To: design team
Subject: kick-off, folding pocket camera quadcopter

A chain of gift and gadget shops wants a small folding quadcopter with a camera, sold under its own label to people who have never flown one. It should live in a coat pocket or handbag, come out at a party and film the room. We plan for 60,000 a year. This is a cheap impulse buy: cost comes before performance margin.

What it has to do:
- Packed, it fits the chain's pouch, 155 x 75 x 35 mm inside.
- It weighs 80 g ready to fly.
- It runs from one 3.7 V lithium cell, draws 17 W in hover and hovers for six minutes (0.1 h).
- It can still climb when the cell is down to 3.5 V.
- It sends 720p video to a phone and is flown from that phone, up to 30 m away.
- The user sets the camera by hand, from at least 15° down to 20° up, and it stays there.
- It opens and packs away by hand. It keeps its flying shape in the air, and a nose-first bump into furniture must not break it.
- Customers change the cell and the propellers without tools. The chain's charger lead ends in a two-pole BT2.0 connector, so the cell must fit that.
- A jammed rotor must not burn out its motor.
- It is used indoors and in calm, dry air, 0 to 35 °C. It is not for rain or water.

We have our own toolroom, presses, plastics and small-metalwork departments, a circuit assembly line, printing and packing. The usual trade suppliers cover electrical parts, springs, rubber, fasteners, finishing and anything we would rather not make.

## Design

**Four rotors in a pouch**

Hover power sets everything else. A bigger disc needs less power for the same lift, so I want the largest propellers that will pack away. I settle on 66 mm, on arms 42 mm from fold axis to rotor. Opened by 112°, the rotors stand about 124 mm apart lengthwise and 137 mm across, and the discs clear the body's sides by at least 1.7 mm.

The first choice is where the arms go when folded. Under the belly they would leave the body a plain box. But floor, cell, deck, flight board and plugs already stack to 23.7 mm above the ground, and a gear pod 11.6 mm deep brings that to 35.3 mm before there is a roof. That fails the pouch. So the arms swing about upright axes into open bays along both sides, and the body narrows to 24.8 mm between them, enough for a cell 20 mm wide.

Each arm reaches 52.1 mm from its axis, and the front and rear axes are only 102.5 mm apart, so the folded ends must pass each other. I toe the front arms in by 10° and the rear ones by 4°. The front propellers sit 3.3 mm higher and stow over the rear ones. The front arms lie deeper in the bays, so they fold first and open last. The front blade tips stop about 1 mm from the bays' end walls, so there is no useful room for a longer blade.

**Lift from a motor lying down**

I add up the mass: 19 g for the roof group, 15.5 g for the chassis group, 33 g for four complete arms, 13.5 g for the cell, 8 g for boards and camera, 1 g for lamps and screws, and about 2 g of leads and chips. That is 92 g, or 23 g a rotor. Pushing 0.226 N through 34 cm² of disc takes 1.2 W ideally. At an assumed efficiency of 0.52 it is 2.3 W, or 1.4 mN m at 15,000 rpm.

An 8 x 20 mm brushed coreless motor gives 0.77 mN m an ampere above 0.12 A idle. At its steady 1.8 A that is 1.3 mN m, so a propeller straight on its shaft would overload it in hover. Through 17:10 gears at 85 % it gives 1.87 mN m steady and 2.4 at peak. Gearing also lets the motor lie inside the arm, an 11 mm tube with about half a millimetre of air round the can.

The gears are a 10-tooth acetal pinion and a nylon crown gear, module 0.4. The crown could sit under or over the pinion. Underneath, lift (0.36 N at full throttle) would pull it into mesh while the teeth push it out with about 0.3 N (1.7 mN m / 2 mm x tan 20°). The two nearly cancel and the gear would wander. On top, both forces press it up against a steel washer, which sets the mesh. At rest a collar on the shaft lands on the pod, so a push on the propeller never reaches the teeth. The end float is set at 0.1 mm with a feeler gauge at assembly, so part lengths do not add up in it, and the nylon hub has room to swell.

The shafts are stainless steel, cold headed, knurled and ground, 17.5 mm long in front and 15.2 mm behind. They run in oil-soaked bronze bushes. Propellers push on by hand. The two hands carry one or two dimples, repeated on the belly beside each arm.

**Arms that hold, and give**

Each arm root is a knuckle trapped between chassis and roof, with a 4.4 mm journal below and a 7 mm one above. Full lift at 42 mm is 15 mN m; over the 13 mm between the journals that is 1.2 N on each, which plain ABS carries. The 0.2 mm of play lets a rotor rise or sink about 0.65 mm, which I accept.

A sprung acetal pin in the knuckle drops into one of two V grooves in the chassis. The open groove lies 5° past the stop, so the pin keeps pressing the arm against it. The detent holds 45 mN m before friction, against 2.4 mN m of rotor torque. With friction I expect about 100 mN m, or 2.4 N at the rotor. In a nose-first bump into something wide the front propellers touch first and their arms fold back. A chair leg can pass between their discs, 72 mm apart, and hit the camera; whether its 2.5 mm pins carry that has to be worked out. In a bump from behind the rear arms fold forward. But the blades are bare, and beginners will fly them among guests. Each arm needs a guard round the open side of its disc; its weight and how it packs have to be worked out.

The motor leads leave through the hollow upper journal, where they only twist, and pass two slotted forks that keep them clear of the roof as it comes down.

**Power, heat and camera**

Hover takes about 2.8 V and 1.4 A a motor: 15.7 W for four, and about 1 W for video and lamps. A 500 mAh cell rated at 25 C can deliver 12.5 A against a 9.5 A peak. Its BT2.0 connector is good for 9 A steady and 15 A in bursts, so full throttle is for bursts only. The cell sits behind a snap hatch in the belly, and its connector comes out on leads to be plugged in outside.

A blocked motor would draw 3.7 V / 0.52 ohm = 7 A. Each motor's current is measured, and the controller cuts all four above 3.0 A at full throttle, with a lower line at part throttle.

The bought Wi-Fi video board makes 0.9 W in the nose. I put an aluminium spreader under it, with two wings beside slots in the bay walls. Its 11 cm² at 10 W/m²K would need a rise of about 80 K to shed that alone in still air, so the controller switches the board off after three minutes on the ground.

The camera module sits in a drum that turns in a slot in the nose. Squeezed O-rings on its pins give the friction, and the slot's ends are the stops.

**Making it**

At 60,000 a year moulds pay for every plastic piece. Body and arms are ABS with a 0.9 to 1.1 mm skin. I shape them for a straight pull: the arms' cooling slots open up or down, and the body's side faces lean 3°, because the mould halves shut on each other where the bays open. The spreader is stamped.

Arms are built first, each closed by two screws. Lamps, video board and flight board go into the chassis, then the arms stand on posts, the propellers are pushed on, the leads are plugged in, and the camera follows. The roof, with button and spine already fitted, traps it all with four screws from below. Those same screws open it for repair.

**Against the memo**

- Pouch: met without guards. About 138 x 66 x 32 mm, over camera, feet and button.
- 80 g: missed. My sum is 92 g; the skin is already thin, and the larger motors cost weight. I see no cheap way to lose 12 g, so I ask the chain whether it accepts more, guards and a larger cell included.
- 3.7 V: met. 17 W: missed by calculation; to be tested. The board takes 16.7 W, but at 4.8 A the 3.7 V cell gives 17.8 W, the rest being lost in cell, protection board and leads. Guards and a larger cell add about 0.26 W a gram (1.5 x 15.7 W / 92 g), so my question covers power too.
- Six minutes: missed in practice. Under load the cell leaves about 3.5 V at the board, so 16.7 W is 4.8 A, and 0.5 Ah / 4.8 A is 6.2 minutes to empty, 5.6 with a tenth kept back. The cell must hold at least 0.54 Ah (4.8 A x 0.1 h / 0.9), more with guards; its fit in the pocket has to be worked out, and a full hover timed on it.
- Climb at 3.5 V: I estimate 111 g of lift, 1.2 times the weight without guards. They and the larger cell eat into the 19 g to spare. Thin, and to be tested. An 8.5 mm motor would have only 0.3 mm of air round it in the tube.
- 720p: the camera module gives it; sending it over 30 m is to be tested, with the antenna inside the shell.
- Camera: 17° down to 22° up, met. Holding its setting: to be tested.
- Opening by hand and holding shape: the torques allow it; the detent's force is to be tested. Surviving a bump: to be tested.
- Cell without tools, BT2.0: met. Propellers without tools: they push on and pull off, but the pull is to be tested.
- Jammed rotor: depends on firmware; to be tested.
- 0 to 35 °C: to be tested, the video board first. Its rise in three minutes on the ground has to be worked out, and that time cut if it gets too hot.
- Cost: not costed. It must be before moulds are ordered, gears, ground shafts and bushes first.

The model that follows still lacks:
- the guards, which hold up its release;
- the larger cell, which holds it up too;
- its right name: the product data call it an underwater drone, and it must be kept dry.

Moulds wait for the chain's answer and the costing.

design.py (build123d, millimetres) builds the pieces and their assembly, and ends with product, the parts list, where each made piece names the folder of its shop programs. Its other words: bodies: what moves as one, the first standing still; joins: how the copies of a body hold; joints: a tree, each at 0 in the pose drawn; after: joints that move first; holds_by: the pair that keeps a setting, or hand, or load; stops: copies that meet at the end of a range; couples: gears, screws, belts and cables; followers: pushed along until they touch; springs: their two ends; cables: drawn only; order: each copy with the way it comes from, and how far; show: about six seconds of the product at work; yearly: how many are made in a year; spec: the ratings, loads, sizes and flows of such a product; turn: leaves its place by turning; drives: what moves each axis; balances: it walks, flies, swims or balances. Part 1 of 3:

FILE: design.py
"""Folding pocket camera quadcopter, drawn folded. The nose points to -x and its left side faces -y."""

import functools
import math

from build123d import *


# Body
HALF_WIDTH = 33
SEAM = 12.5  # where top shell and chassis meet
BELLY = 0.7
WALL, RIB, ROOF_RIB, PARTITION = 0.9, 1.0, 0.95, 1.1  # the skin, ribs, the top shell's bay walls, and the chassis's flat walls
DRAFT, BOSS_DRAFT = 0.5, 0.9  # ribs and short bosses, and tall bosses
SHUT_OFF = 3  # the draft of a window's edges, where the halves of a mould shut on each other
SIDE_DRAFT = SHUT_OFF  # the bays open in the side faces
BEVEL, BEVEL_LEAN = 0.7, 1.5  # round the side faces; it leans in with them
COVE, COVE_LAND = 0.5, 0.8  # the radius of inside corners, and the plain roof that is left for it beside a wall
CROWN_FALL = 5  # from the middle of the roof to its sides
# Control points of the side view: x and z on the centre line, x and z at the side
ROOF = [(-66.7, 11.3, -59.8, 11.3), (-66.5, 17.2, -59.7, 16.2), (-63.8, 24.2, -59, 20.2), (-54, 29.5, -52, 24),
        (-36, 30.2, -34, 26), (0, 30.8, 0, 25.8), (36, 30.4, 34, 25.4), (56, 28.3, 50, 23.8),
        (65.3, 23.3, 59.3, 22), (68, 16.8, 61.1, 16.2), (68.2, 11.3, 61.3, 11.3)]
KEEL = [(68.2, 13.7, 61.3, 13.7), (68, 9, 61.1, 9), (66.3, 2.5, 60, 2.5), (56, -0.5, 53, -0.2),
        (0, -4, 0, -4), (-57, -1, -52, -1), (-65.5, 0.5, -58.5, 0.5), (-66.5, 8.7, -59.7, 9), (-66.7, 13.7, -59.8, 13.7)]

# Raised panels and their recesses, in plan
PANEL_HIGH, RECESS_DEEP = 0.8, 0.35
FRONT_PANEL = [(-63.5, 11), (-63.5, 12.8), (-54.6, 22.4), (-51.4, 29), (-18.6, 29), (-5.8, 11)]
REAR_PANEL = [(8.2, 11), (22.8, 28.4), (53.8, 28.4), (57, 22.4), (63, 12.8), (63, 11)]
FRONT_RECESS = [(-27.8, 16), (-34.4, 25.6), (-12, 25.6), (-6, 16)]
REAR_RECESS = [(8, 15.8), (16, 25.2), (37, 25.2), (29.4, 15.8)]

# Spine and chin
SPINE_HALF, SPINE_THICK, SPINE_END = 12.3, 0.9, 17.5
GLUE = 0.05
CHIN_LOW, CHIN_R = 4.2, 6.5
PEGS = [(x, y) for x in (-52, 11, 55) for y in (-6.5, 6.5)]
PEG_D = 1.8
GATE_Y, GATE_WIDE = 9, 2.5  # the top shell's gate, under the rim of its nose
GATE_ROOM = 0.7  # kept free round the stub of a gate, which stands 0.5 proud at most
ROOF_WINDOWS, ROOF_WINDOW_WIDE = [(-20.5, 57), (42, 20)], 20  # middle and length; they save weight under the spine

# Side bays and folds
WAIST = 12.4  # half the width between the bays
BAY_ANGLE, BAY_R, BAY_DRAFT = 50, 14, 0.55  # the bays' end walls
FRONT_X, REAR_X, PIVOT_Y = -50.5, 52, 27.8
FRONT_Z, REAR_Z = 11, 10  # height of the arms' axes
FRONT_TOE, REAR_TOE = 10, 4  # how far the folded arms point inward
SWING = 112
BLOCK_TOP, BLOCK_REACH = 4.2, 6.5  # the corner blocks under the knuckles
PLAY = 0.2
STUB_D, STUB_LONG = 4.4, 2.2  # lower journal
PIVOT_D, SLEEVE_TOP = 2.3, -2  # a post of the chassis reaches up the stub to here, and keeps the arm upright until the shell is on
JOURNAL_D, JOURNAL_LONG = 7, 2.5  # upper journal, hollow for the leads
TOWER_R, TOWER_LEAD_IN = 4.7, 0.6
LEAD_SLOT = 2.8  # where the leads leave a tower
FORK_SLOT, FORK_DEEP, FORK_THICK = 1.6, 3, 1.1  # forks of the chassis hold each pair of motor leads clear of the descending shell
TOWER_FORK_Y, TOWER_FORK_UP = 20.7, 11.5  # in line with a tower's slot; the leads' height above the arm's axis
FRONT_FORK, REAR_FORK = (-42, 11.6, 23), (41, 8.4, 25)  # where the leads round the bay's wall
MARK_D, MARK_DEEP, MARK_PITCH = 1.3, 0.25, 3.2  # one dimple on propellers A and beside their arms, two for B

# Detent: a sprung pin in the back of each knuckle drops into one of two V grooves of the chassis
DETENT_WIDE, DETENT_HIGH, DETENT_TIP, DETENT_TAIL, DETENT_STEM = 2, 3, -6.3, 5.9, 1.7
COLLAR_WIDE, COLLAR_X, COLLAR_THICK, GUIDE_X, GUIDE_THICK = 3.2, -2.5, 0.9, 4.4, 1.2
DETENT_OUT, DETENT_IN = 0.3, 1.5  # its travel beyond the groove, and back from it
GROOVE_PAST = 5  # the open groove lies this far past the stop, so that its flank presses the arm against it
# 7 N/mm: 2 N folded, 5 N open and 9 N at break-out, which holds 45 mN m without friction and about 100 with it.
# With the pin right out the spring is at its free length, so it is laid in loose.
SPRING_D, SPRING_WIRE, SPRING_COILS = 3, 0.5, 5
SPRING_FITTED = GUIDE_X - COLLAR_X - COLLAR_THICK
SPRING_FREE = SPRING_FITTED + DETENT_OUT

# Arms: x along the arm from the pivot, z from the seam of its halves
ARM_LONG = 42
ARM_WALL, KNUCKLE_WALL = 0.95, 1.05
KNUCKLE_R, KNUCKLE_LONG, KNUCKLE_UP, KNUCKLE_DOWN, KNUCKLE_BORE = 4.75, 7.5, 5, 5.6, 3.6
ROOT_R, ROOT_FROM = 5.05, 10
TUBE_R, TUBE_FROM, NECK_X, POD_R, POD_FLAT = 5.5, 15.8, 32, 6.2, 5.8
HEEL_FROM, HEEL_END = 7.5, 17
COVER_SEAM, COVER_SEAM_DEEP = 0.6, 0.15  # the groove where the tube steps up from the root
VENTS, VENT_FIRST, VENT_PITCH, VENT_WIDE, VENT_LOW = 6, 18.6, 2.7, 1.2, 3.5
OUTLET_LONG = 4  # slots under the motor let the downwash out
POD_SLOTS = [(ARM_LONG - 3.3, 90), (ARM_LONG - 0.3, 90), (ARM_LONG, 33)]  # x and bearing
EAR_X, EAR_R, EAR_UP, EAR_DOWN, EAR_FLOOR = 49.6, 2.5, 3.4, 3, 1.8
EAR_FLANGE, EAR_BOSS_R = 1, 1.8
ROOT_SCREW_X, ROOT_SCREW_Z = 12.4, 3.7
CRADLES, MOTOR_PINCH = (17.2, 33.5), 0.08
# A soft O-ring near the root screw, squeezed with about 2 N by the tube's bore and a notch in its ribs, keeps the can from turning
MOTOR_RING_X, MOTOR_RING_CORD, MOTOR_RING_GAP, RING_GROOVE = VENT_FIRST + VENT_PITCH / 2, 0.8, 0.57, 1.1
REGISTER_D, REGISTER_HIGH = 2.9, 0.5  # spigots round both screws locate the halves

# Rotor drive
MOTOR_D, MOTOR_LONG, MOTOR_X = 8, 20, 35  # the can, and x of its front face
MOTOR_SHAFT, MOTOR_SHAFT_OUT, MOTOR_NOSE = 1, 5, 3
MODULE, PINION_TEETH, CROWN_TEETH, PRESSURE_ANGLE, SHIFT = 0.4, 10, 17, 20, 0.3
RATIO = CROWN_TEETH / PINION_TEETH
PINION_PITCH_R = MODULE * PINION_TEETH / 2
PINION_BASE_R = PINION_PITCH_R * math.cos(math.radians(PRESSURE_ANGLE))
PINION_TIP_R = PINION_PITCH_R + (1 + SHIFT) * MODULE
PINION_X, PINION_LONG, PINION_FLANGE, PINION_PRESS = 36.4, 3.4, 0.8, 0.02
PINION_THINNED, CROWN_THINNED = 0.04, 0.24  # together the backlash in flight; the drive turns one way only
TIP_CLEAR, ROOT_CLEAR = 0.35, 0.25  # over the pinion's tips, and under the crown gear's
# The crown gear lies over the pinion: lift and tooth force both press it up on its washer, which sets the mesh.
# At rest, or under a push on the propeller, the shaft's collar lands on top of the pod; under power it runs clear.
# Both stops belong to the upper half, and the crown gear is pressed on against a feeler gauge of END_FLOAT,
# so no moulded or bought length counts in the float. It leaves the nylon hub room to swell in damp heat.
# The teeth have room for 0.24 down and keep their overlap to 0.15 up; seat, bush, washer and gear stray by 0.14 at worst.
END_FLOAT = 0.1
CROWN_R, CROWN_WEB, CROWN_BEVEL, CROWN_HUB_D, CROWN_HUB_END = 3.95, 0.6, 0.3, 3, -2.8
CROWN_FACE = PINION_TIP_R + TIP_CLEAR
CROWN_BACK = CROWN_FACE + CROWN_WEB
CROWN_TOOTH = [(3.25, 0.03), (3.55, 0), (3.9, 0.06)]  # radius, and relief of the flanks, so that they bear in the middle
CROWN_TIP, CROWN_LAND = PINION_TIP_R - 2 * MODULE, 0.08
PINION_ROOT_R = CROWN_TIP - ROOT_CLEAR
SHAFT_FOOT, SHAFT_CHAMFER, SHAFT_PLAY, SHAFT_WIRE = -5.5, 0.2, 0.03, 1.6
SHAFT_COLLAR_D, SHAFT_COLLAR_THICK, SHAFT_HOLE = 2.8, 0.6, 1.9
SEAT_D, SEAT_FROM, SEAT_TO = 1.3, -3, 2.9  # the knurled seats of crown gear and propeller, and the ends of the first
RELIEF_D, RELIEF_DEEP = 1.7, 0.7  # the crown gear's mouth clears the shaft's step and upper journal
PRESS, PROP_PRESS = 0.04, 0.02  # a propeller pulls off with about 20 N
BUSH_D, UPPER_BORE, LOWER_BORE, BUSH_LONG, BUSH_CHAMFER, WASHER_THICK = 3, 1.5, 1.2, 1.5, 0.15, 0.2
BUSH_Z = CROWN_BACK + WASHER_THICK
JOURNAL_TOP = BUSH_Z + BUSH_LONG + 0.25

# Propellers
PROP_R, HUB_D, HUB_HIGH, HUB_BORE_DEEP = 33, 4.4, 3.4, 2.6
# Radius, leading and trailing edge from the blade's axis, drop of the trailing edge, greatest thickness
BLADE = [(1, 1.6, -1.6, 0.9, 1), (4.5, 1.8, -2.2, 1.3, 1), (9.5, 2.2, -6.6, 3.1, 0.85), (22, 2.2, -5.5, 2.3, 0.75),
         (PROP_R - 1.2, 1.7, -3.9, 1.4, 0.7), (PROP_R - 0.2, 1.1, -3.1, 1.1, 0.65)]
CREST = 0.2  # the share of that drop at half chord
# The aerofoil: share of the chord behind its round nose, and share of the greatest thickness there
AEROFOIL = [(0, 0), (0.02, 0.4), (0.1, 0.8), (0.3, 1)]
TAIL_LONG, TAIL_THICK, TRAILING_EDGE = 1, 0.62, 0.2  # nylon fills it as far as its tapered tail
FRONT_PROP_Z, REAR_PROP_Z = 20.4, 17.1  # the front blades stow over the rear ones; a fingernail fits under each hub
BLADE_MARK_R = 12
FRONT_PROP_YAW, REAR_PROP_YAW = 0, 10  # stowed, outward from lengthwise

# Camera
CAMERA_X, DRUM_R, DRUM_WIDE, DRUM_SPLIT, DRUM_WALL = -59.2, 8, 8.8, -1.8, 1.15
BOSS_R, BOSS_OUT, BOSS_BLEND = 3.9, 9.2, 0.35
GRIP_ANGLES, GRIP_R, GRIP_DEEP = (-46, -35, 35, 46), 0.3, 0.08  # fine grooves across the drum
PIN_D, PIN_OUT, RING_CORD, RING_GAP = 2.5, 7, 1, 0.8  # pins with O-rings that hold the tilt
TILT_DOWN, TILT_UP = 17, 22
SLOT_HALF, SLOT_LOW, SLOT_HIGH = 4.7, 6.1, 19.5
# The camera module's square body stands on a ledge between four crush ribs, and two foam strips press it there; its barrel is free in front
MODULE_SIDE, MODULE_HIGH, MODULE_LONG, MODULE_BACK, BARREL_D = 6, 3, 5.6, 2, 5
MODULE_SEAT = MODULE_BACK + MODULE_HIGH
CRUSH_D, CRUSH_Y, CRUSH = 0.8, 2.1, 0.04
STRIP_X, STRIP_WIDE, STRIP_LONG, STRIP_THICK, STRIP_FITTED = 2.1, 1.8, 5, 2, 1.4

# Lamps
LENS_LONG, LENS_HIGH, LENS_Y, LENS_YAW, LENS_DEEP, LENS_R = 16, 5.6, 22.7, 16, 2.8, 48
LAMP_X, LAMP_Y, TAIL_LAMP_X, LENS_FLANGE = -56.2, 18.2, 60, 6.8

# Power button
BUTTON_X, BUTTON_D, BUTTON_TOP, BUTTON_SLOPE = 22, 12, 31.7, 0.7
FLANGE_D, FLANGE_Z, FLANGE_THICK, STEM_LONG, STEM_WIDE = 14.2, 27.75, 0.9, 3.4, 1.3
FLANGE_FLAT = FLANGE_D / 2 + PLAY - GATE_ROOM  # a flat on the flange takes the gate, clear of the well
SWITCH_HIGH, SWITCH_TRAVEL = 4.3, 0.25
BUTTON_PLAY = 0.3  # the button rests on the switch, with this room above its flange, and below it once the switch is shut
WELL_Z = FLANGE_Z - SWITCH_TRAVEL - BUTTON_PLAY

# Battery pocket
POCKET_FROM, POCKET_TO, POCKET_HALF, DECK_FROM, LEAD_WAY_HALF = -24, 43.5, 11.4, -16.5, 10.1
CELL_LONG, CELL_WIDE, CELL_THICK, CELL_X = 42, 20, 8, 16
RAIL_THICK, RAIL_HIGH, TONGUE_WIDE = 0.95, 3.2, 7  # the hatch's side rails and its tongue
HATCH_VENTS, HATCH_VENT_PITCH, HATCH_VENT_LONG = 12, 4.4, 7
# The latch is a hairpin spring with two square barbs, and a tab between them that a fingertip reaches from the scoop
LATCH_HALF, LATCH_HIGH, LATCH_SPAN, LATCH_THICK, LATCH_R, LATCH_LEAN = 10.4, 8.8, 4.4, 0.9, 1.5, 1
HATCH_MIDDLE = (POCKET_FROM + POCKET_TO - LATCH_SPAN + LATCH_THICK / 2) / 2  # of its plate, without the latch
BARB, BARB_FROM, BARB_Z, BARB_LAND, BARB_RAMP, RIM_CHAMFER = 0.8, 7.5, 0.1, 0.4, 4.7, 0.4
SCOOP_HALF, SCOOP_R, SCOOP_TOP, TAB_OUT = 6, 7, 5.4, 1.2
# Ribs on the pocket's sides, from x to x and in to y: they seat the hatch's rails and locate the cell
CELL_FRONT, CELL_REAR = CELL_X - CELL_LONG / 2, CELL_X + CELL_LONG / 2
POCKET_RIBS = [(-21, -20, 10.3), (CELL_FRONT - 1.3, CELL_FRONT - 0.3, 7), (3, 4, 10.3), (31, 32, 10.3), (CELL_REAR + 0.3, CELL_REAR + 1.3, 8)]
FLOOR = BELLY + PARTITION
DECK = SEAM - PARTITION
PAD_LONG, PAD_WIDE, PAD_THICK = 12, 10, 2.4
DECK_WINDOWS, DECK_WINDOW_HALF = [(-11, -7), (-4.5, 9), (23, 27), (32.5, 36.5)], 9  # from x to x; the cell's heat leaves by them

# Boards and plugs
BOARD_X, BOARD_Z, BOARD_LONG, BOARD_WIDE, BOARD_THICK, BOARD_CORNER = 5, 17.5, 64, 20.4, 0.8, 1
BOARD_TOP = BOARD_Z + BOARD_THICK
# The battery's leads lie under the board, whose two front screws squeeze them in the grooves of a saddle: a pull ends there, not at the solder
SADDLE_X, SADDLE_LONG, SADDLE_WIDE, POWER_LEAD_D, LEAD_SQUEEZED = -14.5, 3.5, 9, 1.6, 1.25
BOARD_SCREWS = [(x, y) for x in (SADDLE_X, 29.5) for y in (-7.6, 7.6)]
BOSS_D = 3.2
MOTOR_SOCKETS = [(-24.3, -7), (-24.3, 7), (34.3, -7), (34.3, 7)]
LAMP_SOCKETS = [(-19.6, -6.6), (-19.6, 6.6), (34.3, 0)]
MOTOR_POLES, LAMP_POLES, VIDEO_POLES = 2, 3, 4  # a lamp leaves its middle pole empty, so that its plug fits no motor's socket
WIFI_SOCKET, POWER_PADS, BAROMETER = (-24.3, 0), (-8.6, 0), (13.5, 0)
SOCKET_PITCH, SOCKET_DEEP, SOCKET_HIGH, PLUG_TOP, POWER_PITCH, PAD_PITCH = 1.25, 3.2, 4.2, 5.4, 2, 3.4
POWER_X, POWER_WIDE, POWER_THICK, POWER_BODY, POWER_NOSE, POWER_GRIP = -8.9, 6, 3.6, 6.5, 4, 4.5  # the battery connector, stowed ahead of the cell

# The video board lies on an insulating film and a heat spreader, on four bosses: two with pegs and two with screws
WIFI_X, WIFI_LONG, WIFI_WIDE, WIFI_THICK = -37.5, 22, 18, 0.8
WIFI_SCREWS, WIFI_PEGS = [(-8.8, -6.8), (8.8, 6.8)], [(-8.8, 6.8), (8.8, -6.8)]  # from its middle
SPREADER_Z, SPREADER_THICK, SPREADER_HALF, SPREADER_BEND, FILM_THICK = 5, 0.3, 8.6, 0.5, 0.2
WING_FROM, WING_TO, WING_Y, WING_HIGH, WING_CORNER = -2.8, 9, 9.6, 15.5, 1
WIFI_Z = SPREADER_Z + SPREADER_THICK + FILM_THICK
# Slots in the bays' walls beside the spreader's wings: air comes in through the chassis and leaves through the top shell
NOSE_VENTS, NOSE_VENT_WIDE, NOSE_VENT_FOOT, NOSE_VENT_TOP = (-36, -32, -28), 1.6, 3, 25

# Screws for plastics and feet
SMALL_SCREW, BODY_SCREW, PILOT = 1.4, 1.7, 0.8
BODY_SCREWS = [(x, y) for x in (-54.5, 56) for y in (-11.5, 11.5)]
BODY_SCREW_Z, SPIGOT_Z, SPIGOT_D, PILLAR_D = 17.8, 19, 3.6, 5.5
FOOT_D, FOOT_HIGH = 5, 1

UP = (Align.CENTER, Align.CENTER, Align.MIN)
DOWN = (Align.CENTER, Align.CENTER, Align.MAX)


class Corner:
    """One of the four folds. hand is +1 where the arm opens, and its rotor turns, anticlockwise from above."""

    def __init__(self, front, side):
        self.front, self.side, self.hand = front, side, side if front else -side
        self.name = ("front " if front else "rear ") + ("left" if side < 0 else "right")
        self.x, self.y, self.z = FRONT_X if front else REAR_X, side * PIVOT_Y, FRONT_Z if front else REAR_Z
        self.bearing = -side * FRONT_TOE if front else 180 + side * REAR_TOE
        self.arm = Location((self.x, self.y, self.z), (0, 0, self.bearing))
        self.rotor = self.arm * Pos(ARM_LONG, 0, 0)
        self.inward, self.marks = 1 if front else -1, 1 if self.hand > 0 else 2
        x, y, z = FRONT_FORK if front else REAR_FORK
        self.forks = [Location((self.x, side * TOWER_FORK_Y, self.z + TOWER_FORK_UP), (0, 0, 90)), Location((x, side * y, z))]
        yaw = -side * (FRONT_PROP_YAW if front else REAR_PROP_YAW)
        self.prop = Location((self.rotor.position.X, self.rotor.position.Y, FRONT_PROP_Z if front else REAR_PROP_Z), (0, 0, yaw))


CORNERS = [Corner(front, side) for front in (True, False) for side in (-1, 1)]


def at(place, x=0, y=0, z=0):
    return tuple(round(v, 3) for v in (place * Pos(x, y, z)).position)


def way(place, x=0, y=0, z=0):
    return tuple(round(v, 4) for v in (place * Pos(x, y, z)).position - place.position)


def slab(x0, x1, y0, y1, z0, z1):
    return Solid.make_box(abs(x1 - x0), abs(y1 - y0), abs(z1 - z0), Plane((min(x0, x1), min(y0, y1), min(z0, z1))))


def post(x, y, z0, z1, d, draft=DRAFT):
    """A round post, d across at z0, that grows toward z1 by the draft (or shrinks, if that is negative)."""
    high = abs(z1 - z0)
    return Solid.make_cone(d / 2, d / 2 + high * math.tan(math.radians(draft)), high, Plane((x, y, z0), z_dir=(0, 0, z1 - z0)))


def lead_in(x, y, z, d, size, into):
    """The chamfer of a bore of d, whose mouth lies at z and which runs up (into = 1) or down."""
    return Solid.make_cone(d / 2 + size, d / 2 - 0.1, size + 0.1, Plane((x, y, z), z_dir=(0, 0, into)))


def rib(x0, x1, y0, y1, z0, z1, draft=DRAFT):
    """A rib of that plan at z0, that grows toward z1 by the draft."""
    long, wide, high, up = abs(x1 - x0), abs(y1 - y0), abs(z1 - z0), math.copysign(1, z1 - z0)
    grow = high * math.tan(math.radians(draft))
    corner = Plane((min(x0, x1), max(y0, y1) if up > 0 else min(y0, y1), z0), x_dir=(1, 0, 0), z_dir=(0, -up, 0))
    return Solid.make_wedge(long, high, wide, -grow, -grow, long + grow, wide + grow, corner)


def shifted(points, by, closed=False):
    """The corners of a polygon whose sides have moved to their left."""
    moved = []
    for k, (u, v) in enumerate(points):
        sides = [(points[k - 1], (u, v))] * (k > 0 or closed) + [((u, v), points[(k + 1) % len(points)])] * (k < len(points) - 1 or closed)
        a, b = (Vector(p[1] - q[1], q[0] - p[0]).normalized() for p, q in (sides[0], sides[-1]))
        mitre = (a + b) * (by / (1 + a.dot(b)))
        moved.append((u + mitre.X, v + mitre.Y))
    return moved


def profile(rows, y, offset=0.0):
    """The body's side view at y, offset outward. The crown is flat in the middle and falls toward the sides."""
    share = ((y / HALF_WIDTH) ** 2 + (y / HALF_WIDTH) ** 4) / 2
    poles = shifted([(x + (xs - x) * share, z + (zs - z) * share) for x, z, xs, zs in rows], offset)
    spans = len(poles) - 3
    return Edge.make_bspline([(x, y, z) for x, z in poles], [0] * 3 + [k / spans for k in range(spans + 1)] + [1] * 3, 3)


def section(rows, y, offset):
    curve = profile(rows, y, offset)
    return Wire([curve, Edge.make_line(curve @ 1, curve @ 0)])


def roof_z(x, y, offset=0.0):
    curve, low, high = profile(ROOF, y, offset), 0.0, 1.0
    for _ in range(16):
        middle = (low + high) / 2
        low, high = (middle, high) if (curve @ middle).X < x else (low, middle)
    return (curve @ low).Z


@functools.cache
def hull(upper, offset=0.0):
    """The smooth body above or below the seam, a little wider than the side faces. An inner one keeps its distance where the crown falls."""
    rows, stations = ROOF if upper else KEEL, [k * (HALF_WIDTH + 2) / 4 for k in range(-4, 5)]
    slope = lambda y: CROWN_FALL * (y / HALF_WIDTH ** 2 + 2 * y ** 3 / HALF_WIDTH ** 4) if offset < 0 else 0
    body = Solid.make_loft([section(rows, y, offset * math.hypot(1, slope(y))) for y in stations])
    return (body & slab(-80, 80, -40, 40, SEAM, 40 if upper else BELLY - offset)).solid()


def cheeks(upper, offset=0.0):
    """What is trimmed from both sides of a hull: the drafted side faces and their bevels."""
    rows, rise, trim = ROOF if upper else KEEL, 20 if upper else -20, []
    for side in (-1, 1):
        edge, lean = HALF_WIDTH + offset, 20 * math.tan(math.radians(SIDE_DRAFT))
        outline = [(edge + lean, SEAM - rise), (edge - lean, SEAM + rise), (45, SEAM + rise), (45, SEAM - rise)]
        trim.append(Solid.extrude(Face(Wire.make_polygon([(-80, side * y, z) for y, z in outline])), (160, 0, 0)))
        cone = Solid.make_loft([section(rows, side * (edge - BEVEL + d), offset - d) for d in (-1.5, 2)], ruled=True)
        bevel = slab(-80, 80, side * (edge - BEVEL - 1), side * (edge - BEVEL + 1.8), SEAM - math.copysign(0.5, rise), SEAM + rise) - cone
        trim.append(bevel.rotate(Axis((0, side * edge, SEAM), (1, 0, 0)), side * math.copysign(BEVEL_LEAN, rise)))
    return trim


def panel(outline, side):
    """A raised panel of the roof, with sloping edges."""
    wires = []
    for grow, offset, level in ((0.75, None, SEAM + 2), (0.75, -0.4, None), (-0.3, PANEL_HIGH + 0.4, None), (-0.3, None, 36)):
        corners, edges = shifted(outline, grow, closed=True), []
        for (x0, y0), (x1, y1) in zip(corners, corners[1:] + corners[:1]):
            plan = [(x0 + (x1 - x0) * k / 10, y0 + (y1 - y0) * k / 10) for k in range(11)]
            edges.append(Edge.make_spline([(x, side * y, level or roof_z(x, y, offset)) for x, y in plan], parameters=list(range(11))))
        wires.append(Wire(edges))
    return Solid.make_loft(wires, ruled=True) & hull(True, PANEL_HIGH) & slab(-80, 80, side * (SPINE_HALF + 0.1), side * 40, 0, 40)


def panel_core(outline, side):
    """The hollow under a raised panel, which keeps the wall even. It ends short of the coves of walls, towers and bosses."""
    plan = [(x, side * max(y, SPINE_HALF + 1.1), SEAM + 3) for x, y in shifted(outline, -0.7, closed=True)]
    lands = [bay(side, 40, ROOF_RIB + COVE_LAND) - bay(side, 41, -COVE_LAND - 0.3),
             *(post(c.x, c.y, SEAM, 40, 2 * (TOWER_R + COVE_LAND)) for c in CORNERS),
             *(post(x, y, SEAM, 40, SPIGOT_D + 2 * COVE_LAND) for x, y in BODY_SCREWS)]
    return (Solid.extrude(Face(Wire.make_polygon(plan)), (0, 0, 20)) & hull(True, PANEL_HIGH - RECESS_DEEP - WALL)) - lands


def recess(outline, side):
    prism = Solid.extrude(Face(Wire.make_polygon([(x, side * y, 20) for x, y in outline])), (0, 0, 15))
    return prism - hull(True, PANEL_HIGH - RECESS_DEEP)


def bay(side, to_z, wall=0.0):
    """A side bay from the seam to to_z; with wall, the bay and its wall together. Both have draft."""
    run = (PIVOT_Y - WAIST) / math.tan(math.radians(BAY_ANGLE))
    corners = [(FRONT_X, 40), (FRONT_X, PIVOT_Y), (FRONT_X + run, WAIST), (REAR_X - run, WAIST), (REAR_X, PIVOT_Y), (REAR_X, 40)]
    lean, wires = math.tan(math.radians(BAY_DRAFT)) * abs(to_z - SEAM), []
    for z, grow in ((SEAM, wall), (to_z, wall + lean if wall else -lean)):
        plan = Face(Wire.make_polygon([(x, side * y, z) for x, y in shifted(corners, -grow, closed=True)]))
        wires.append(plan.fillet_2d(BAY_R + grow, plan.vertices().sort_by(Axis.Y, reverse=side < 0)[:2]).outer_wire())
    return Solid.make_loft(wires, ruled=True)


def swing_room(corner, z0, z1, taper=0.0, grow=0.0):
    """The room in which a knuckle swings, about its pivot. Its two straight sides are the stops."""
    half = KNUCKLE_R + 0.02 + grow
    opened = [Vector(x, half).rotate(Axis.Z, SWING) for x in (14, 0)]
    with BuildPart() as room:
        with BuildSketch(Plane.XY.offset(z0)):
            with BuildLine():
                Polyline((0, -half), (14, -half), (14, 14), *opened, close=True)
            make_face()
            Circle(KNUCKLE_R + PLAY + 0.1 + grow)
        extrude(amount=z1 - z0, taper=taper)
    return Location((corner.x, corner.y, 0), (0, 0, corner.bearing)) * (room.part if corner.hand > 0 else room.part.mirror(Plane.XZ))


def window(corner):
    return swing_room(corner, corner.z, corner.z + KNUCKLE_UP + PLAY) + swing_room(corner, corner.z, BLOCK_TOP, DRAFT + 0.1)


def groove_places(corner):
    """Where the detent pin points when the arm is folded, and when it is open."""
    return [Location((corner.x, corner.y, 0), (0, 0, corner.bearing + 180 + corner.hand * angle)) for angle in (0, SWING + GROOVE_PAST)]


def knuckle_wall(corner):
    """The chassis wall behind a knuckle: it ties the two stops together and carries the detent's grooves."""
    with BuildPart() as wall:
        add(swing_room(corner, 0, SEAM, BOSS_DRAFT, PARTITION + 0.1))
        add(post(corner.x, corner.y, SEAM, 0, 19, BOSS_DRAFT), mode=Mode.INTERSECT)
        add([place * post(5.6, 0, SEAM, 0, 4.4, BOSS_DRAFT) for place in groove_places(corner)])
        add(swing_room(corner, SEAM, 0, BAY_DRAFT, -0.2), mode=Mode.SUBTRACT)
    return wall.part


def detent_groove():
    apex, floor = -DETENT_TIP + (math.sqrt(2) - 1) * DETENT_WIDE / 2, 0.15 - DETENT_TIP
    with BuildPart() as groove:
        with BuildSketch(Plane.XY.offset(SEAM)):
            with BuildLine():
                Polyline((4, 4 - apex), (floor, floor - apex), (floor, apex - floor), (4, apex - 4), close=True)
            make_face()
        extrude(amount=REAR_Z - DETENT_HIGH / 2 - 0.5 - SEAM, taper=DRAFT + 0.1)
    return groove.part


def side_walls(to_z, thick):
    inner = HALF_WIDTH - thick
    return [rib(x0, x1, side * inner, side * 36, SEAM, to_z, SIDE_DRAFT) for side in (-1, 1) for x0, x1 in ((-75, FRONT_X - 1), (REAR_X + 1, 75))]


NOSE_X = (profile(ROOF, LENS_Y) @ 0).X
HEADLIGHTS = [Location(Plane((NOSE_X, side * LENS_Y, SEAM), y_dir=(0, 0, 1), x_dir=Vector(0, -1, 0).rotate(Axis.Z, -side * LENS_YAW))) for side in (-1, 1)]
TAIL_LIGHT = Location(Plane((ROOF[-1][0], 0, SEAM), x_dir=(0, 1, 0), z_dir=(1, 0, 0)))
LAMPS = [Location((LAMP_X, side * LAMP_Y, SEAM), (0, -90, 0)) for side in (-1, 1)] + [Location((TAIL_LAMP_X, 0, SEAM), (0, 90, 0))]
CAMERA = Location((CAMERA_X, 0, SEAM), (0, -90 - TILT_DOWN, 0))


def lens_notches(gap):
    with BuildPart() as notch:
        with BuildSketch():
            SlotOverall(LENS_LONG + 0.3, LENS_HIGH + 2 * gap)
        extrude(amount=2.4, both=True)
    return [place * notch.part for place in (*HEADLIGHTS, TAIL_LIGHT)]


def camera_cradles(to_z, thick):
    return [rib(-70, CAMERA_X + 3, side * (DRUM_WIDE / 2 + RING_GAP), side * (DRUM_WIDE / 2 + RING_GAP + thick), SEAM, to_z) for side in (-1, 1)]


def camera_eyes():
    return Solid.make_cylinder((PIN_D + PLAY) / 2, 16, Plane((CAMERA_X, -8, SEAM), z_dir=(0, 1, 0)))


def coved(room):
    """A room under the roof, rounded where its ceiling meets walls and bosses."""
    ceiling = room.faces().filter_by(lambda face: face.normal_at().Z > 0.5).sort_by(SortBy.AREA)[-1]
    return room.fillet(COVE, [edge for edge in ceiling.edges() if abs((edge @ 0.5).Y) < HALF_WIDTH + 1.5 and (edge @ 0.5).Z > SEAM + 0.1])


def tower_bore(corner):
    """The upper bearing of a knuckle, with a slot toward the middle of the body for the leads."""
    bore = post(corner.x, corner.y, corner.z + KNUCKLE_UP, 32, JOURNAL_D + PLAY, -DRAFT)
    slot = rib(corner.x - LEAD_SLOT / 2, corner.x + LEAD_SLOT / 2, corner.y, corner.y - corner.side * (TOWER_R + 1), SEAM, 32, -DRAFT)
    return [coved((bore & hull(True, -WALL)).solid()), slot & hull(True, -WALL - 0.1)]


def stem(z0, z1, grow=0.0):
    """The button's flat stem, which keeps it from turning."""
    return rib(-(STEM_LONG + grow) / 2, (STEM_LONG + grow) / 2, -(STEM_WIDE + grow) / 2, (STEM_WIDE + grow) / 2, z0, z1)


def button_well(grow=0.0):
    return post(BUTTON_X, 0, WELL_Z - grow, 33, FLANGE_D + 2 * PLAY + 2 * grow, 1)


def nose_vents(to_z):
    """They are open toward the seam."""
    past = SEAM + math.copysign(0.5, SEAM - to_z)
    return [rib(x - NOSE_VENT_WIDE / 2, x + NOSE_VENT_WIDE / 2, side * (WAIST - 1.6), side * (WAIST + 3.5), to_z, past, 0.6) for x in NOSE_VENTS for side in (-1, 1)]


@functools.cache
def make_top_shell():
    with BuildPart() as inside:
        for side in (-1, 1):
            add(bay(side, 32, ROOF_RIB))
        add(side_walls(32, RIB))
        for side in (-1, 1):
            add(bay(side, 33), mode=Mode.SUBTRACT)
        add([post(corner.x, corner.y, SEAM, 30, 2 * TOWER_R) for corner in CORNERS])
        add(camera_cradles(30, RIB))
        add([post(x, y, SPIGOT_Z, 32, SPIGOT_D, BOSS_DRAFT) for x, y in BODY_SCREWS])
        add(post(BUTTON_X, 0, WELL_Z - RIB, 32, FLANGE_D + 2 * PLAY + 2 * RIB, 1))
        add(stem(FLANGE_Z - 3, FLANGE_Z, PLAY + 2 * RIB).moved(Pos(BUTTON_X, 0, 0)))
    rooms = (hull(True, -WALL) - inside.part).solids().sort_by(SortBy.VOLUME)[-3:]  # the two bays, and the middle
    with BuildPart() as shell:
        add(hull(True))
        for side in (-1, 1):
            add(panel(FRONT_PANEL, side) - recess(FRONT_RECESS, side))
            add(panel(REAR_PANEL, side) - recess(REAR_RECESS, side))
        add([coved(room) for room in rooms], mode=Mode.SUBTRACT)
        add([cut for corner in CORNERS for cut in tower_bore(corner)], mode=Mode.SUBTRACT)
        add([lead_in(c.x, c.y, c.z + KNUCKLE_UP + PLAY, JOURNAL_D + PLAY, TOWER_LEAD_IN, 1) for c in CORNERS], mode=Mode.SUBTRACT)
        add([window(corner) for corner in CORNERS], mode=Mode.SUBTRACT)
        add([panel_core(outline, side) for outline in (FRONT_PANEL, REAR_PANEL) for side in (-1, 1)], mode=Mode.SUBTRACT)
        for trim in cheeks(True):
            add(trim, mode=Mode.SUBTRACT)
        add(lens_notches(PLAY - GLUE), mode=Mode.SUBTRACT)
        add(slab(-75, CAMERA_X, -SLOT_HALF, SLOT_HALF, 0, SLOT_HIGH + 1.2), mode=Mode.SUBTRACT)
        add(camera_eyes(), mode=Mode.SUBTRACT)
        add(button_well(), mode=Mode.SUBTRACT)
        add(stem(FLANGE_Z - 4, FLANGE_Z, PLAY + 0.1).moved(Pos(BUTTON_X, 0, 0)), mode=Mode.SUBTRACT)
        add([post(x, y, SPIGOT_Z, roof_z(x, y, -WALL) - 0.4, PILOT * BODY_SCREW, -0.25) for x, y in BODY_SCREWS], mode=Mode.SUBTRACT)
        with BuildSketch(Plane.XY.offset(25)):  # the middle pegs locate the spine, and the others have room lengthwise
            for x, y in PEGS:
                with Locations((x, y)):
                    SlotOverall(PEG_D + (0.3 if abs(x) < 20 else 0.8), PEG_D + PLAY)
        extrude(amount=7, mode=Mode.SUBTRACT)
        with BuildSketch(Plane.XY.offset(SEAM + 13)):
            for x, long in ROOF_WINDOWS:
                with Locations((x, 0)):
                    RectangleRounded(long, ROOF_WINDOW_WIDE, 3)
        extrude(amount=7, mode=Mode.SUBTRACT)
        add(nose_vents(NOSE_VENT_TOP), mode=Mode.SUBTRACT)
    return shell.part


def pocket(grow=0.0):
    """The battery pocket, cored from the belly."""
    room = rib(POCKET_FROM - grow, POCKET_TO + grow, -POCKET_HALF - grow, POCKET_HALF + grow, BELLY - 1, DECK + grow, -DRAFT)
    return room.fillet(COVE + grow, room.edges().group_by(Axis.Z)[-1].filter_by(Axis.X))


def hatch_windows(reach):
    """The tongue's slot, and the windows over the two ledges that the barbs hook on. They reach so far into the pocket."""
    half = TONGUE_WIDE / 2 + 0.5
    return [rib(POCKET_FROM - 2, POCKET_FROM + reach, -half, half, FLOOR, SEAM + 1, SHUT_OFF),
            *(rib(POCKET_TO - reach, POCKET_TO + 2, side * (BARB_FROM - 0.4), side * (LATCH_HALF + 0.3), FLOOR, SEAM + 1, SHUT_OFF) for side in (-1, 1))]


def rooted(body):
    """A wall or post with a cove round its root, on a patch of the floor that it stands on."""
    box = body.bounding_box()
    whole = body + slab(box.min.X - 1, box.max.X + 1, box.min.Y - 1, box.max.Y + 1, FLOOR - 0.2, FLOOR)
    patch = whole.faces().filter_by(Plane.XY).filter_by_position(Axis.Z, FLOOR - 0.01, FLOOR + 0.01).sort_by(SortBy.AREA)[-1]
    return whole.fillet(COVE, patch.inner_wires()[0].edges())


def scoop(grow=0.0):
    """The hollow behind the latch for a fingertip."""
    round_end = Solid.make_cylinder(SCOOP_R + grow, 20, Plane((POCKET_TO + 1, -10, SCOOP_TOP - SCOOP_R), z_dir=(0, 1, 0)))
    return round_end & rib(POCKET_TO - 0.5, POCKET_TO + 12, -SCOOP_HALF - grow, SCOOP_HALF + grow, BELLY - 1, DECK, -1)


def lead_fork(place, foot):
    """A blade that stands at the height foot, with a tapered slot that grips a pair of leads at place."""
    half, top = FORK_SLOT / 2, FORK_DEEP / 2
    blade = rib(-FORK_THICK / 2, FORK_THICK / 2, -half - FORK_THICK - 0.1, half + FORK_THICK + 0.1, top, foot - place.position.Z)
    return place * (blade - rib(-2, 2, -half, half, -top, top + 1, 2))


def lead_saddle():
    """A hollow block under the flight board. Each of its two cross walls has a groove for each battery lead."""
    x0, x1, half = SADDLE_X - SADDLE_LONG / 2, SADDLE_X + SADDLE_LONG / 2, SADDLE_WIDE / 2
    with BuildPart() as saddle:
        add(rib(x0, x1, -half, half, BOARD_Z, SEAM - 0.5))
        add(rib(x0 + PARTITION, x1 - PARTITION, PARTITION - half, half - PARTITION, BOARD_Z + 0.1, SEAM - 0.6, -DRAFT), mode=Mode.SUBTRACT)
        for y in (-PAD_PITCH / 2, PAD_PITCH / 2):
            add(rib(x0 - 1, x1 + 1, y - 0.7, y + 0.7, BOARD_Z - LEAD_SQUEEZED, BOARD_Z + 0.5, 12), mode=Mode.SUBTRACT)
    return saddle.part


def dimple(x, y, z, into):
    """A shallow conical mark in a face at z, sunk upward (into = 1) or downward."""
    return post(x, y, z + into * MARK_DEEP, z - into * 0.8, MARK_D - 2 * MARK_DEEP, 45)


def screw_wells(grow=0.0):
    return [post(x, y, BODY_SCREW_Z + grow, BELLY - 1, 3.6 + 2 * grow, 0.6) for x, y in BODY_SCREWS]


def foot_seats(grow=0.0):
    return [post(corner.x, corner.y, FOOT_HIGH + grow, 0, FOOT_D + PLAY + 2 * grow, 3) for corner in CORNERS]


def corner_block(corner):
    """The rim under a knuckle, and the bearing of its stub, which a web ties to the rim."""
    end, outer = corner.x + corner.inward * BLOCK_REACH, HALF_WIDTH - (SEAM - FLOOR) * math.tan(math.radians(SIDE_DRAFT))
    with BuildPart() as block:
        add(rib(end - corner.inward * (RIB + 0.1), end + corner.inward, corner.side * (PIVOT_Y - 7.5), corner.side * 36, BLOCK_TOP, 0))
        add(rib(corner.x - corner.inward * 2, end, corner.side * (outer - RIB), corner.side * 36, BLOCK_TOP, 0))
        add(rib(corner.x - 1.6, corner.x + 1.6, corner.y, corner.side * outer, BLOCK_TOP, 0))
        add(post(corner.x, corner.y, corner.z - KNUCKLE_DOWN - GLUE, 0, STUB_D + PLAY + 2 * RIB))
    return block.part


def stub_seat(corner):
    seat = corner.z - KNUCKLE_DOWN
    return post(corner.x, corner.y, FOOT_HIGH + RIB, seat, STUB_D + PLAY) + lead_in(corner.x, corner.y, seat, STUB_D + PLAY, 0.35, -1)


def pillar(x, y):
    """A pillar above the seam, with a socket for a boss of the top shell."""
    with BuildPart() as column:
        add(post(x, y, SPIGOT_Z + 1, SEAM, PILLAR_D, BOSS_DRAFT))
        add(post(x, y, SPIGOT_Z, SPIGOT_Z + 1, SPIGOT_D + 0.15, 3), mode=Mode.SUBTRACT)
        add(lead_in(x, y, SPIGOT_Z + 1, SPIGOT_D + 0.25, 0.3, -1), mode=Mode.SUBTRACT)
        add(post(x, y, BODY_SCREW_Z - 1, SPIGOT_Z, BODY_SCREW + PLAY), mode=Mode.SUBTRACT)
    return column.part

@functools.cache
def make_chassis():
    front_end, rear_end = FRONT_X + BLOCK_REACH, REAR_X - BLOCK_REACH
    with BuildPart() as inside:
        add(rooted(rib(POCKET_FROM - PARTITION, POCKET_TO + PARTITION, -WAIST + 0.1, WAIST - 0.1, SEAM, 0)))
        add(rib(POCKET_FROM, CELL_REAR + 2, -WAIST - 2, WAIST + 2, SEAM, 0))
        add(scoop(WALL))
        for side in (-1, 1):
            add(rooted(bay(side, 0, PARTITION)))
        add(side_walls(0, PARTITION))
        add([knuckle_wall(corner) for corner in CORNERS])
        for side in (-1, 1):
            add(bay(side, FLOOR - 1), mode=Mode.SUBTRACT)
        add([window(corner) for corner in CORNERS], mode=Mode.SUBTRACT)
        add([place * detent_groove() for corner in CORNERS for place in groove_places(corner)], mode=Mode.SUBTRACT)
        add([corner_block(corner) for corner in CORNERS])
        add([rooted(cradle) for cradle in camera_cradles(0, PARTITION)])
        add([rooted(post(x, y, SEAM, 0, PILLAR_D + 0.25, BOSS_DRAFT)) for x, y in BODY_SCREWS])
        for lamp in LAMPS:  # saddles of the lamps
            x, y, _ = at(lamp, z=1.1 + RIB / 2)
            add(rooted(rib(x - RIB / 2, x + RIB / 2, y - 2.6, y + 2.6, SEAM, 0)))
        add(hull(False, -WALL / 2), mode=Mode.INTERSECT)
    with BuildPart() as chassis:
        add(hull(False))
        add(hull(False, -WALL) & slab(-80, 80, -40, 40, FLOOR, 40), mode=Mode.SUBTRACT)
        add(inside.part)
        for trim in cheeks(False):
            add(trim, mode=Mode.SUBTRACT)
        for side in (-1, 1):
            add(bay(side, 0) & rib(front_end, rear_end, -50, 50, 0, SEAM, BAY_DRAFT), mode=Mode.SUBTRACT)
        add([lead_fork(corner.forks[0], FLOOR - 0.3) for corner in CORNERS])
        add([rooted(lead_fork(corner.forks[1], FLOOR - 0.3)) if corner.front else lead_fork(corner.forks[1], SEAM - 0.3) for corner in CORNERS])
        add([pocket(), scoop()], mode=Mode.SUBTRACT)
        with BuildSketch():  # vents under the video board
            with Locations((WIFI_X - 1, 0)):
                with GridLocations(3.4, 0, 5, 1):
                    SlotOverall(9, 2, rotation=90)
        extrude(amount=FLOOR + 0.5, mode=Mode.SUBTRACT)
        add(nose_vents(NOSE_VENT_FOOT), mode=Mode.SUBTRACT)
        add(slab(POCKET_FROM, DECK_FROM, -LEAD_WAY_HALF, LEAD_WAY_HALF, DECK - 1, SEAM), mode=Mode.SUBTRACT)  # way for the battery socket and its leads
        add([slab(x0, x1, -DECK_WINDOW_HALF, DECK_WINDOW_HALF, DECK - 1, SEAM) for x0, x1 in DECK_WINDOWS], mode=Mode.SUBTRACT)
        add(hatch_windows(0.8), mode=Mode.SUBTRACT)
        with BuildSketch(Plane.XZ):  # lead-in of the ledges
            with Locations((POCKET_TO, BELLY)):
                RegularPolygon(RIM_CHAMFER, 4)
        extrude(amount=LATCH_HALF + 0.4, both=True, mode=Mode.SUBTRACT)
        add([rib(x0, x1, side * y, side * (POCKET_HALF + 0.4), FLOOR + RAIL_HIGH, DECK + 0.5) for x0, x1, y in POCKET_RIBS for side in (-1, 1)])
        bosses = [(x, y, BOARD_Z, SEAM) for x, y in BOARD_SCREWS] + [(WIFI_X + x, y, SPREADER_Z, FLOOR) for x, y in WIFI_SCREWS]
        pegs = [post(WIFI_X + x, y, WIFI_Z + WIFI_THICK + 0.6, SPREADER_Z - 0.1, SMALL_SCREW) for x, y in WIFI_PEGS]
        add([lead_saddle(), *(post(x, y, top, foot - 0.5, BOSS_D, 1) for x, y, top, foot in bosses)])
        add([post(WIFI_X + x, y, SPREADER_Z, FLOOR - 0.5, SMALL_SCREW + 1, 1) for x, y in WIFI_PEGS])
        add([peg.chamfer(0.3, None, peg.edges().group_by(Axis.Z)[-1]) for peg in pegs])
        add([post(x, y, top, foot + 0.1, PILOT * SMALL_SCREW + 0.03, -DRAFT) for x, y, top, foot in bosses], mode=Mode.SUBTRACT)
        add([stub_seat(corner) for corner in CORNERS], mode=Mode.SUBTRACT)
        pivots = [post(corner.x, corner.y, corner.z + SLEEVE_TOP, FLOOR, PIVOT_D) for corner in CORNERS]
        add([pivot.chamfer(0.4, None, pivot.edges().group_by(Axis.Z)[-1]) for pivot in pivots])
        add([dimple(c.x - c.inward * k * MARK_PITCH, c.y - c.side * 6, BELLY, 1) for c in CORNERS for k in range(c.marks)], mode=Mode.SUBTRACT)
        with BuildSketch(*(Plane.XZ.offset(side * HALF_WIDTH) for side in (-1, 1))):  # notches in the blocks' rims
            with Locations([(x, BLOCK_TOP + 0.7) for x in (FRONT_X, REAR_X)]):
                Circle(1.3)
        extrude(amount=1.8, both=True, mode=Mode.SUBTRACT)
        add([pillar(x, y) for x, y in BODY_SCREWS])
        add(screw_wells() + foot_seats(), mode=Mode.SUBTRACT)
        add(lens_notches(GLUE), mode=Mode.SUBTRACT)
        add([lamp * Solid.make_cylinder(1.5 + GLUE, 3, Plane((0, 0, 0.5))) for lamp in LAMPS], mode=Mode.SUBTRACT)
        add(slab(-75, CAMERA_X, -SLOT_HALF, SLOT_HALF, SLOT_LOW - 1.2, SEAM), mode=Mode.SUBTRACT)
        add(slab(-75, CAMERA_X - 4, GATE_Y - GATE_WIDE / 2 - GATE_ROOM, GATE_Y + GATE_WIDE / 2 + GATE_ROOM, SEAM - GATE_ROOM, SEAM), mode=Mode.SUBTRACT)  # room for the top shell's gate stub
        add(camera_eyes(), mode=Mode.SUBTRACT)
    return chassis.part


@functools.cache
def make_spine():
    with BuildPart() as spine:
        add(hull(True, SPINE_THICK + GLUE))
        add(hull(True, GLUE), mode=Mode.SUBTRACT)
        add(rib(-80, 80, -SPINE_HALF + 0.2, SPINE_HALF - 0.2, SEAM - 1, 33), mode=Mode.INTERSECT)
        add(slab(60, 80, -20, 20, 0, SPINE_END), mode=Mode.SUBTRACT)
        add(slab(-75, CAMERA_X, -SLOT_HALF, SLOT_HALF, 0, SLOT_HIGH), mode=Mode.SUBTRACT)
        for x, y in PEGS:
            add(post(x, y, roof_z(x, y) - 1.8, roof_z(x, y) + 0.5, PEG_D - GLUE))
        add(post(BUTTON_X, 0, FLANGE_Z + FLANGE_THICK + BUTTON_PLAY, 33, FLANGE_D + PLAY, 1) & hull(True, SPINE_THICK / 2))  # collar
        add(post(BUTTON_X, 0, FLANGE_Z, 33, BUTTON_D + 0.3), mode=Mode.SUBTRACT)
        for y in (-2.4, 2.4):  # relief cuts ahead of the button
            add(slab(BUTTON_X - 8.2, BUTTON_X - 5, y - 0.25, y + 0.25, roof_z(BUTTON_X - 7, y) + 0.7, 33), mode=Mode.SUBTRACT)
    return spine.part


@functools.cache
def make_chin():
    with BuildPart() as chin:
        with BuildSketch(Plane.YZ.offset(-75)) as outline:
            with Locations((0, CHIN_LOW)):
                Rectangle(2 * SPINE_HALF - 0.4, SEAM - CHIN_LOW - 0.1, align=(Align.CENTER, Align.MIN))
            fillet(outline.vertices().group_by(Axis.Y)[0], CHIN_R)
            with Locations((0, SLOT_LOW)):
                Rectangle(2 * SLOT_HALF, 12, align=(Align.CENTER, Align.MIN), mode=Mode.SUBTRACT)
        extrude(amount=20)
        add(hull(False, SPINE_THICK + GLUE), mode=Mode.INTERSECT)
        add(hull(False, GLUE), mode=Mode.SUBTRACT)
    return chin.part


def make_button():
    """Its origin is the underside of the flange."""
    top, foot = BUTTON_TOP - FLANGE_Z, BOARD_TOP + SWITCH_HIGH - FLANGE_Z
    face = Plane((0, 0, top)).rotated((0, BUTTON_SLOPE, 0))
    with BuildPart() as button:
        Cylinder(FLANGE_D / 2, FLANGE_THICK, align=UP)
        split(bisect_by=Plane.YZ.offset(FLANGE_FLAT), keep=Keep.BOTTOM)
        add(post(0, 0, 0, top + 1, BUTTON_D, -DRAFT))
        split(bisect_by=face, keep=Keep.BOTTOM)
        fillet(button.faces().sort_by(Axis.Z)[-1].edges(), 0.3)
        add(post(0, 0, 0, top - 1.3, BUTTON_D - 2 * RIB, -1), mode=Mode.SUBTRACT)
        add(stem(foot, top - 1))
        with BuildSketch(face):  # a ring and bar that the fingertip feels
            Circle(2.2)
            Circle(1.7, mode=Mode.SUBTRACT)
            with Locations((-2, 0)):
                Rectangle(2, 1.7, mode=Mode.SUBTRACT)
            with Locations((-1.4, 0)):
                Rectangle(2.6, 0.5)
        extrude(amount=-0.2, mode=Mode.SUBTRACT)
    return button.part


def make_lens():
    with BuildPart() as lens:
        with BuildSketch(Plane.XY.offset(-LENS_DEEP)):
            SlotOverall(LENS_LONG, LENS_HIGH)
        extrude(amount=LENS_DEEP + 1, taper=DRAFT)
        with Locations((0, 0, 0.3 - LENS_R)):
            Cylinder(LENS_R, 10, rotation=(90, 0, 0), mode=Mode.INTERSECT)
        fillet(lens.faces().sort_by(Axis.Z)[-1].edges(), 0.7)
        with Locations((0, 0, -LENS_DEEP)):  # flange behind the wall
            Box(8, LENS_FLANGE, 1, align=UP)
        with BuildSketch(Plane.XY.offset(-LENS_DEEP)):
            SlotOverall(LENS_LONG - 2.2, LENS_HIGH - 2.2)
        extrude(amount=LENS_DEEP - 1.4, taper=2, mode=Mode.SUBTRACT)
    return lens.part


def hairpin(inset=0.0):
    """The latch's outline, from the hatch's outer face up over its bow, moved inward by inset."""
    end, r = POCKET_TO - PLAY, LATCH_R - inset
    x, z = end - LATCH_LEAN - LATCH_R, LATCH_HIGH - LATCH_R
    with BuildPart() as pin:
        with BuildSketch(Plane.XZ):
            with BuildLine():
                Polyline((x - r, z), (end - LATCH_SPAN + inset, -WALL), (end - inset, -WALL), (end - inset, BARB_Z), (x + r, z))
                CenterArc((x, z), r, 0, 180)
            make_face()
        extrude(amount=POCKET_HALF + 1, both=True)
    return pin.part


def make_hatch():
    """Its origin lies on its inner face, under the middle of the body."""
    x0, end, half = POCKET_FROM + PLAY, POCKET_TO - PLAY, POCKET_HALF - PLAY
    x1, tip = end - LATCH_SPAN + LATCH_THICK / 2, POCKET_TO + BARB
    with BuildPart() as latch:
        add(hairpin())
        with BuildSketch(Plane.XZ):
            with BuildLine():  # a barb: square below, with a long lead-in above
                Polyline((end - 0.6, BARB_Z), (tip, BARB_Z), (tip, BARB_Z + BARB_LAND), (end - LATCH_LEAN, BARB_Z + BARB_LAND + BARB_RAMP), close=True)
            make_face()
        barbs = extrude(amount=LATCH_HALF + 1, both=True, mode=Mode.PRIVATE)
        add(barbs - rib(end - 3, end + 3, -BARB_FROM, BARB_FROM, 0, LATCH_HIGH))
        add(slab(end - 0.5, end + TAB_OUT, 0.5 - SCOOP_HALF, SCOOP_HALF - 0.5, -WALL, 0))  # the release tab
        add(hairpin(LATCH_THICK), mode=Mode.SUBTRACT)
        add(rib(x1 - 3, end + 3, -LATCH_HALF, LATCH_HALF, -WALL, LATCH_HIGH + 1, -DRAFT), mode=Mode.INTERSECT)
    with BuildPart() as hatch:
        with BuildSketch(Plane.XZ):
            with BuildLine():  # the front end is bevelled, so that it can swing
                Polyline((x1, -WALL), (x0 + 0.7, -WALL), (x0, -0.3), (x0, 0), (x1, 0), close=True)
            make_face()
        extrude(amount=half, both=True)
        with BuildSketch():
            with Locations((HATCH_MIDDLE, 0)):
                with GridLocations(HATCH_VENT_PITCH, HATCH_VENT_LONG + 2.5, HATCH_VENTS, 2):
                    SlotOverall(HATCH_VENT_LONG, VENT_WIDE, rotation=90)
        extrude(amount=-WALL, mode=Mode.SUBTRACT)
        for side in (-1, 1):
            add(rib(x0 + 1, x1 - 1.5, side * (half - RAIL_THICK), side * half, 0, RAIL_HIGH, -DRAFT))
        with BuildSketch(Plane.XZ):
            with BuildLine():  # tongue
                Polyline((x0 + 1.5, 0), (x0, 0), (x0, 0.1), (x0 - 1.5, 0.2), (x0 - 1.5, 0.7), (x0 - 1, 1.1), (x0 + 1.2, 1.1), close=True)
            make_face()
        extrude(amount=TONGUE_WIDE / 2, both=True)
        add(latch.part)
        roots = hatch.edges().filter_by(GeomType.LINE).filter_by_position(Axis.Z, -0.01, 0.01).filter_by(lambda edge: edge.length > TONGUE_WIDE + 1)
        fillet(roots.filter_by(lambda edge: edge.is_interior), COVE)
    return hatch.part


def barrel(less=0.0, step=True):
    """Root, tube and gear pod of an arm as one round body; less makes the room inside."""
    waist, root, tube, pod = KNUCKLE_R - 0.1 - less, ROOT_R - less, TUBE_R - less, POD_R - less
    if not step:
        shoulder = [(ROOT_FROM + 3, tube)]
    elif less:
        shoulder = [(TUBE_FROM + less - 0.3, root), (TUBE_FROM + less, tube)]
    else:
        floor = root - COVER_SEAM_DEEP
        shoulder = [(TUBE_FROM - COVER_SEAM, root), (TUBE_FROM - COVER_SEAM + 0.05, floor), (TUBE_FROM - 0.05, floor), (TUBE_FROM + 0.1, tube)]
    with BuildPart() as body:
        with BuildSketch():
            with BuildLine():
                Polyline((ARM_LONG + pod, 0), (1, 0), (1, waist), (KNUCKLE_LONG, waist), (ROOT_FROM, root), *shoulder, (NECK_X, tube))
                Spline((NECK_X, tube), (ARM_LONG, pod), tangents=((1, 0), (1, 0)))
                CenterArc((ARM_LONG, 0), pod, 0, 90)
            make_face()
        revolve(axis=Axis.X)
    return body.part


def knuckle(sign, high, long, radius=KNUCKLE_R):
    with BuildPart() as block:
        with BuildSketch():
            Circle(radius)
            Rectangle(long, 2 * radius, align=(Align.MIN, Align.CENTER))
        extrude(amount=sign * high, taper=DRAFT)
    return block.part


def arm_room(sign, grow=0.0):
    """The hollow of an arm half, before its ribs and bosses."""
    high = (KNUCKLE_UP if sign > 0 else KNUCKLE_DOWN) - KNUCKLE_WALL + grow
    with BuildPart() as room:
        add(barrel(ARM_WALL - grow, step=sign > 0).moved(Pos(0.01, 0, 0)))
        add(slab(0, 60, -10, 10, 0, sign * (POD_FLAT - ARM_WALL + grow)), mode=Mode.INTERSECT)
        add(knuckle(sign, high, KNUCKLE_LONG - 1.5 + grow, KNUCKLE_BORE + grow))
    return room.part


def slot(x, bearing, start, low):
    """A cooling slot with round ends, open upward or downward and outward."""
    with BuildPart() as cut:
        with Locations((start + 4, 0, low + math.copysign(4, low))):
            Box(8, VENT_WIDE, 8)
        fillet(cut.edges(), VENT_WIDE / 2 - 0.1)
    return Location((x, 0, 0), (0, 0, bearing)) * cut.part


def arm_fittings(sign):
    """Motor cradles, bulkhead, bush seat and screw boss of an arm half."""
    with BuildPart() as fittings:
        for x in (*CRADLES, MOTOR_X + 0.1 + RIB / 2):
            add(rib(x - RIB / 2, x + RIB / 2, -6, 6, 0, sign * 6))
        add(rib(ROOT_SCREW_X, CRADLES[1], -WALL / 2, WALL / 2, 0, sign * 6))
        add(post(ROOT_SCREW_X, 0, 0, sign * 6, REGISTER_D + 2 if sign > 0 else 3.6))
        add(post(ARM_LONG, 0, sign * (BUSH_Z + 0.1), sign * 6, BUSH_D + 1.8))
        add(barrel(ARM_WALL / 2, step=sign > 0), mode=Mode.INTERSECT)
        add(slab(0, 60, -10, 10, 0, sign * (POD_FLAT - 0.4)), mode=Mode.INTERSECT)
        add(Solid.make_cylinder((MOTOR_D - MOTOR_PINCH) / 2, MOTOR_LONG + 0.15, Plane((MOTOR_X - MOTOR_LONG - 0.05, 0, 0), z_dir=(1, 0, 0))), mode=Mode.SUBTRACT)
        add(Solid.make_cylinder(MOTOR_NOSE / 2 + 0.1, 2, Plane((MOTOR_X, 0, 0), z_dir=(1, 0, 0))), mode=Mode.SUBTRACT)
    return fittings.part


def ring_groove():
    return Solid.make_cylinder(MOTOR_D / 2 + MOTOR_RING_GAP, RING_GROOVE, Plane.YZ.offset(MOTOR_RING_X - RING_GROOVE / 2))


def detent_ribs(sign):
    """The seat of the pin's collar, the guide of its stem and the stop behind it."""
    top = sign * ((KNUCKLE_UP if sign > 0 else KNUCKLE_DOWN) - ARM_WALL / 2)
    seat, stop, half = COLLAR_X - DETENT_OUT, DETENT_TAIL + DETENT_IN, COLLAR_WIDE / 2 + 0.3
    with BuildPart() as ribs:
        add([rib(seat - GUIDE_THICK, seat, -half, half, 0, top), rib(GUIDE_X, GUIDE_X + GUIDE_THICK, -half, half, 0, top), rib(stop, stop + 1.2, -1.2, 1.2, 0, sign * 4.1)])
        with BuildSketch(Plane.XZ):
            with BuildLine():  # lead-ins for the collar and the spring
                Polyline((seat - 0.25, 0), (GUIDE_X + 0.25, 0), (GUIDE_X - 0.1, sign * 0.7), (seat + 0.1, sign * 0.7), close=True)
            make_face()
        extrude(amount=half + 1, both=True, mode=Mode.SUBTRACT)
    return ribs.part


def detent_bores(grow=0.0):
    """The window that guides the pin's flat nose, and the eye of its stem."""
    wide, high = (DETENT_WIDE + PLAY) / 2 + grow, (DETENT_HIGH + PLAY) / 2 + grow
    eye = Solid.make_cylinder((DETENT_STEM + PLAY) / 2 + grow, GUIDE_THICK + 0.7, Plane.YZ.offset(GUIDE_X - 0.5))
    return [slab(-KNUCKLE_R - 1, COLLAR_X, -wide, wide, -high, high), eye]


def pivot_bore(grow=0.0):
    return post(0, 0, SLEEVE_TOP, -KNUCKLE_DOWN - STUB_LONG - 1, PIVOT_D + PLAY + 2 * grow)
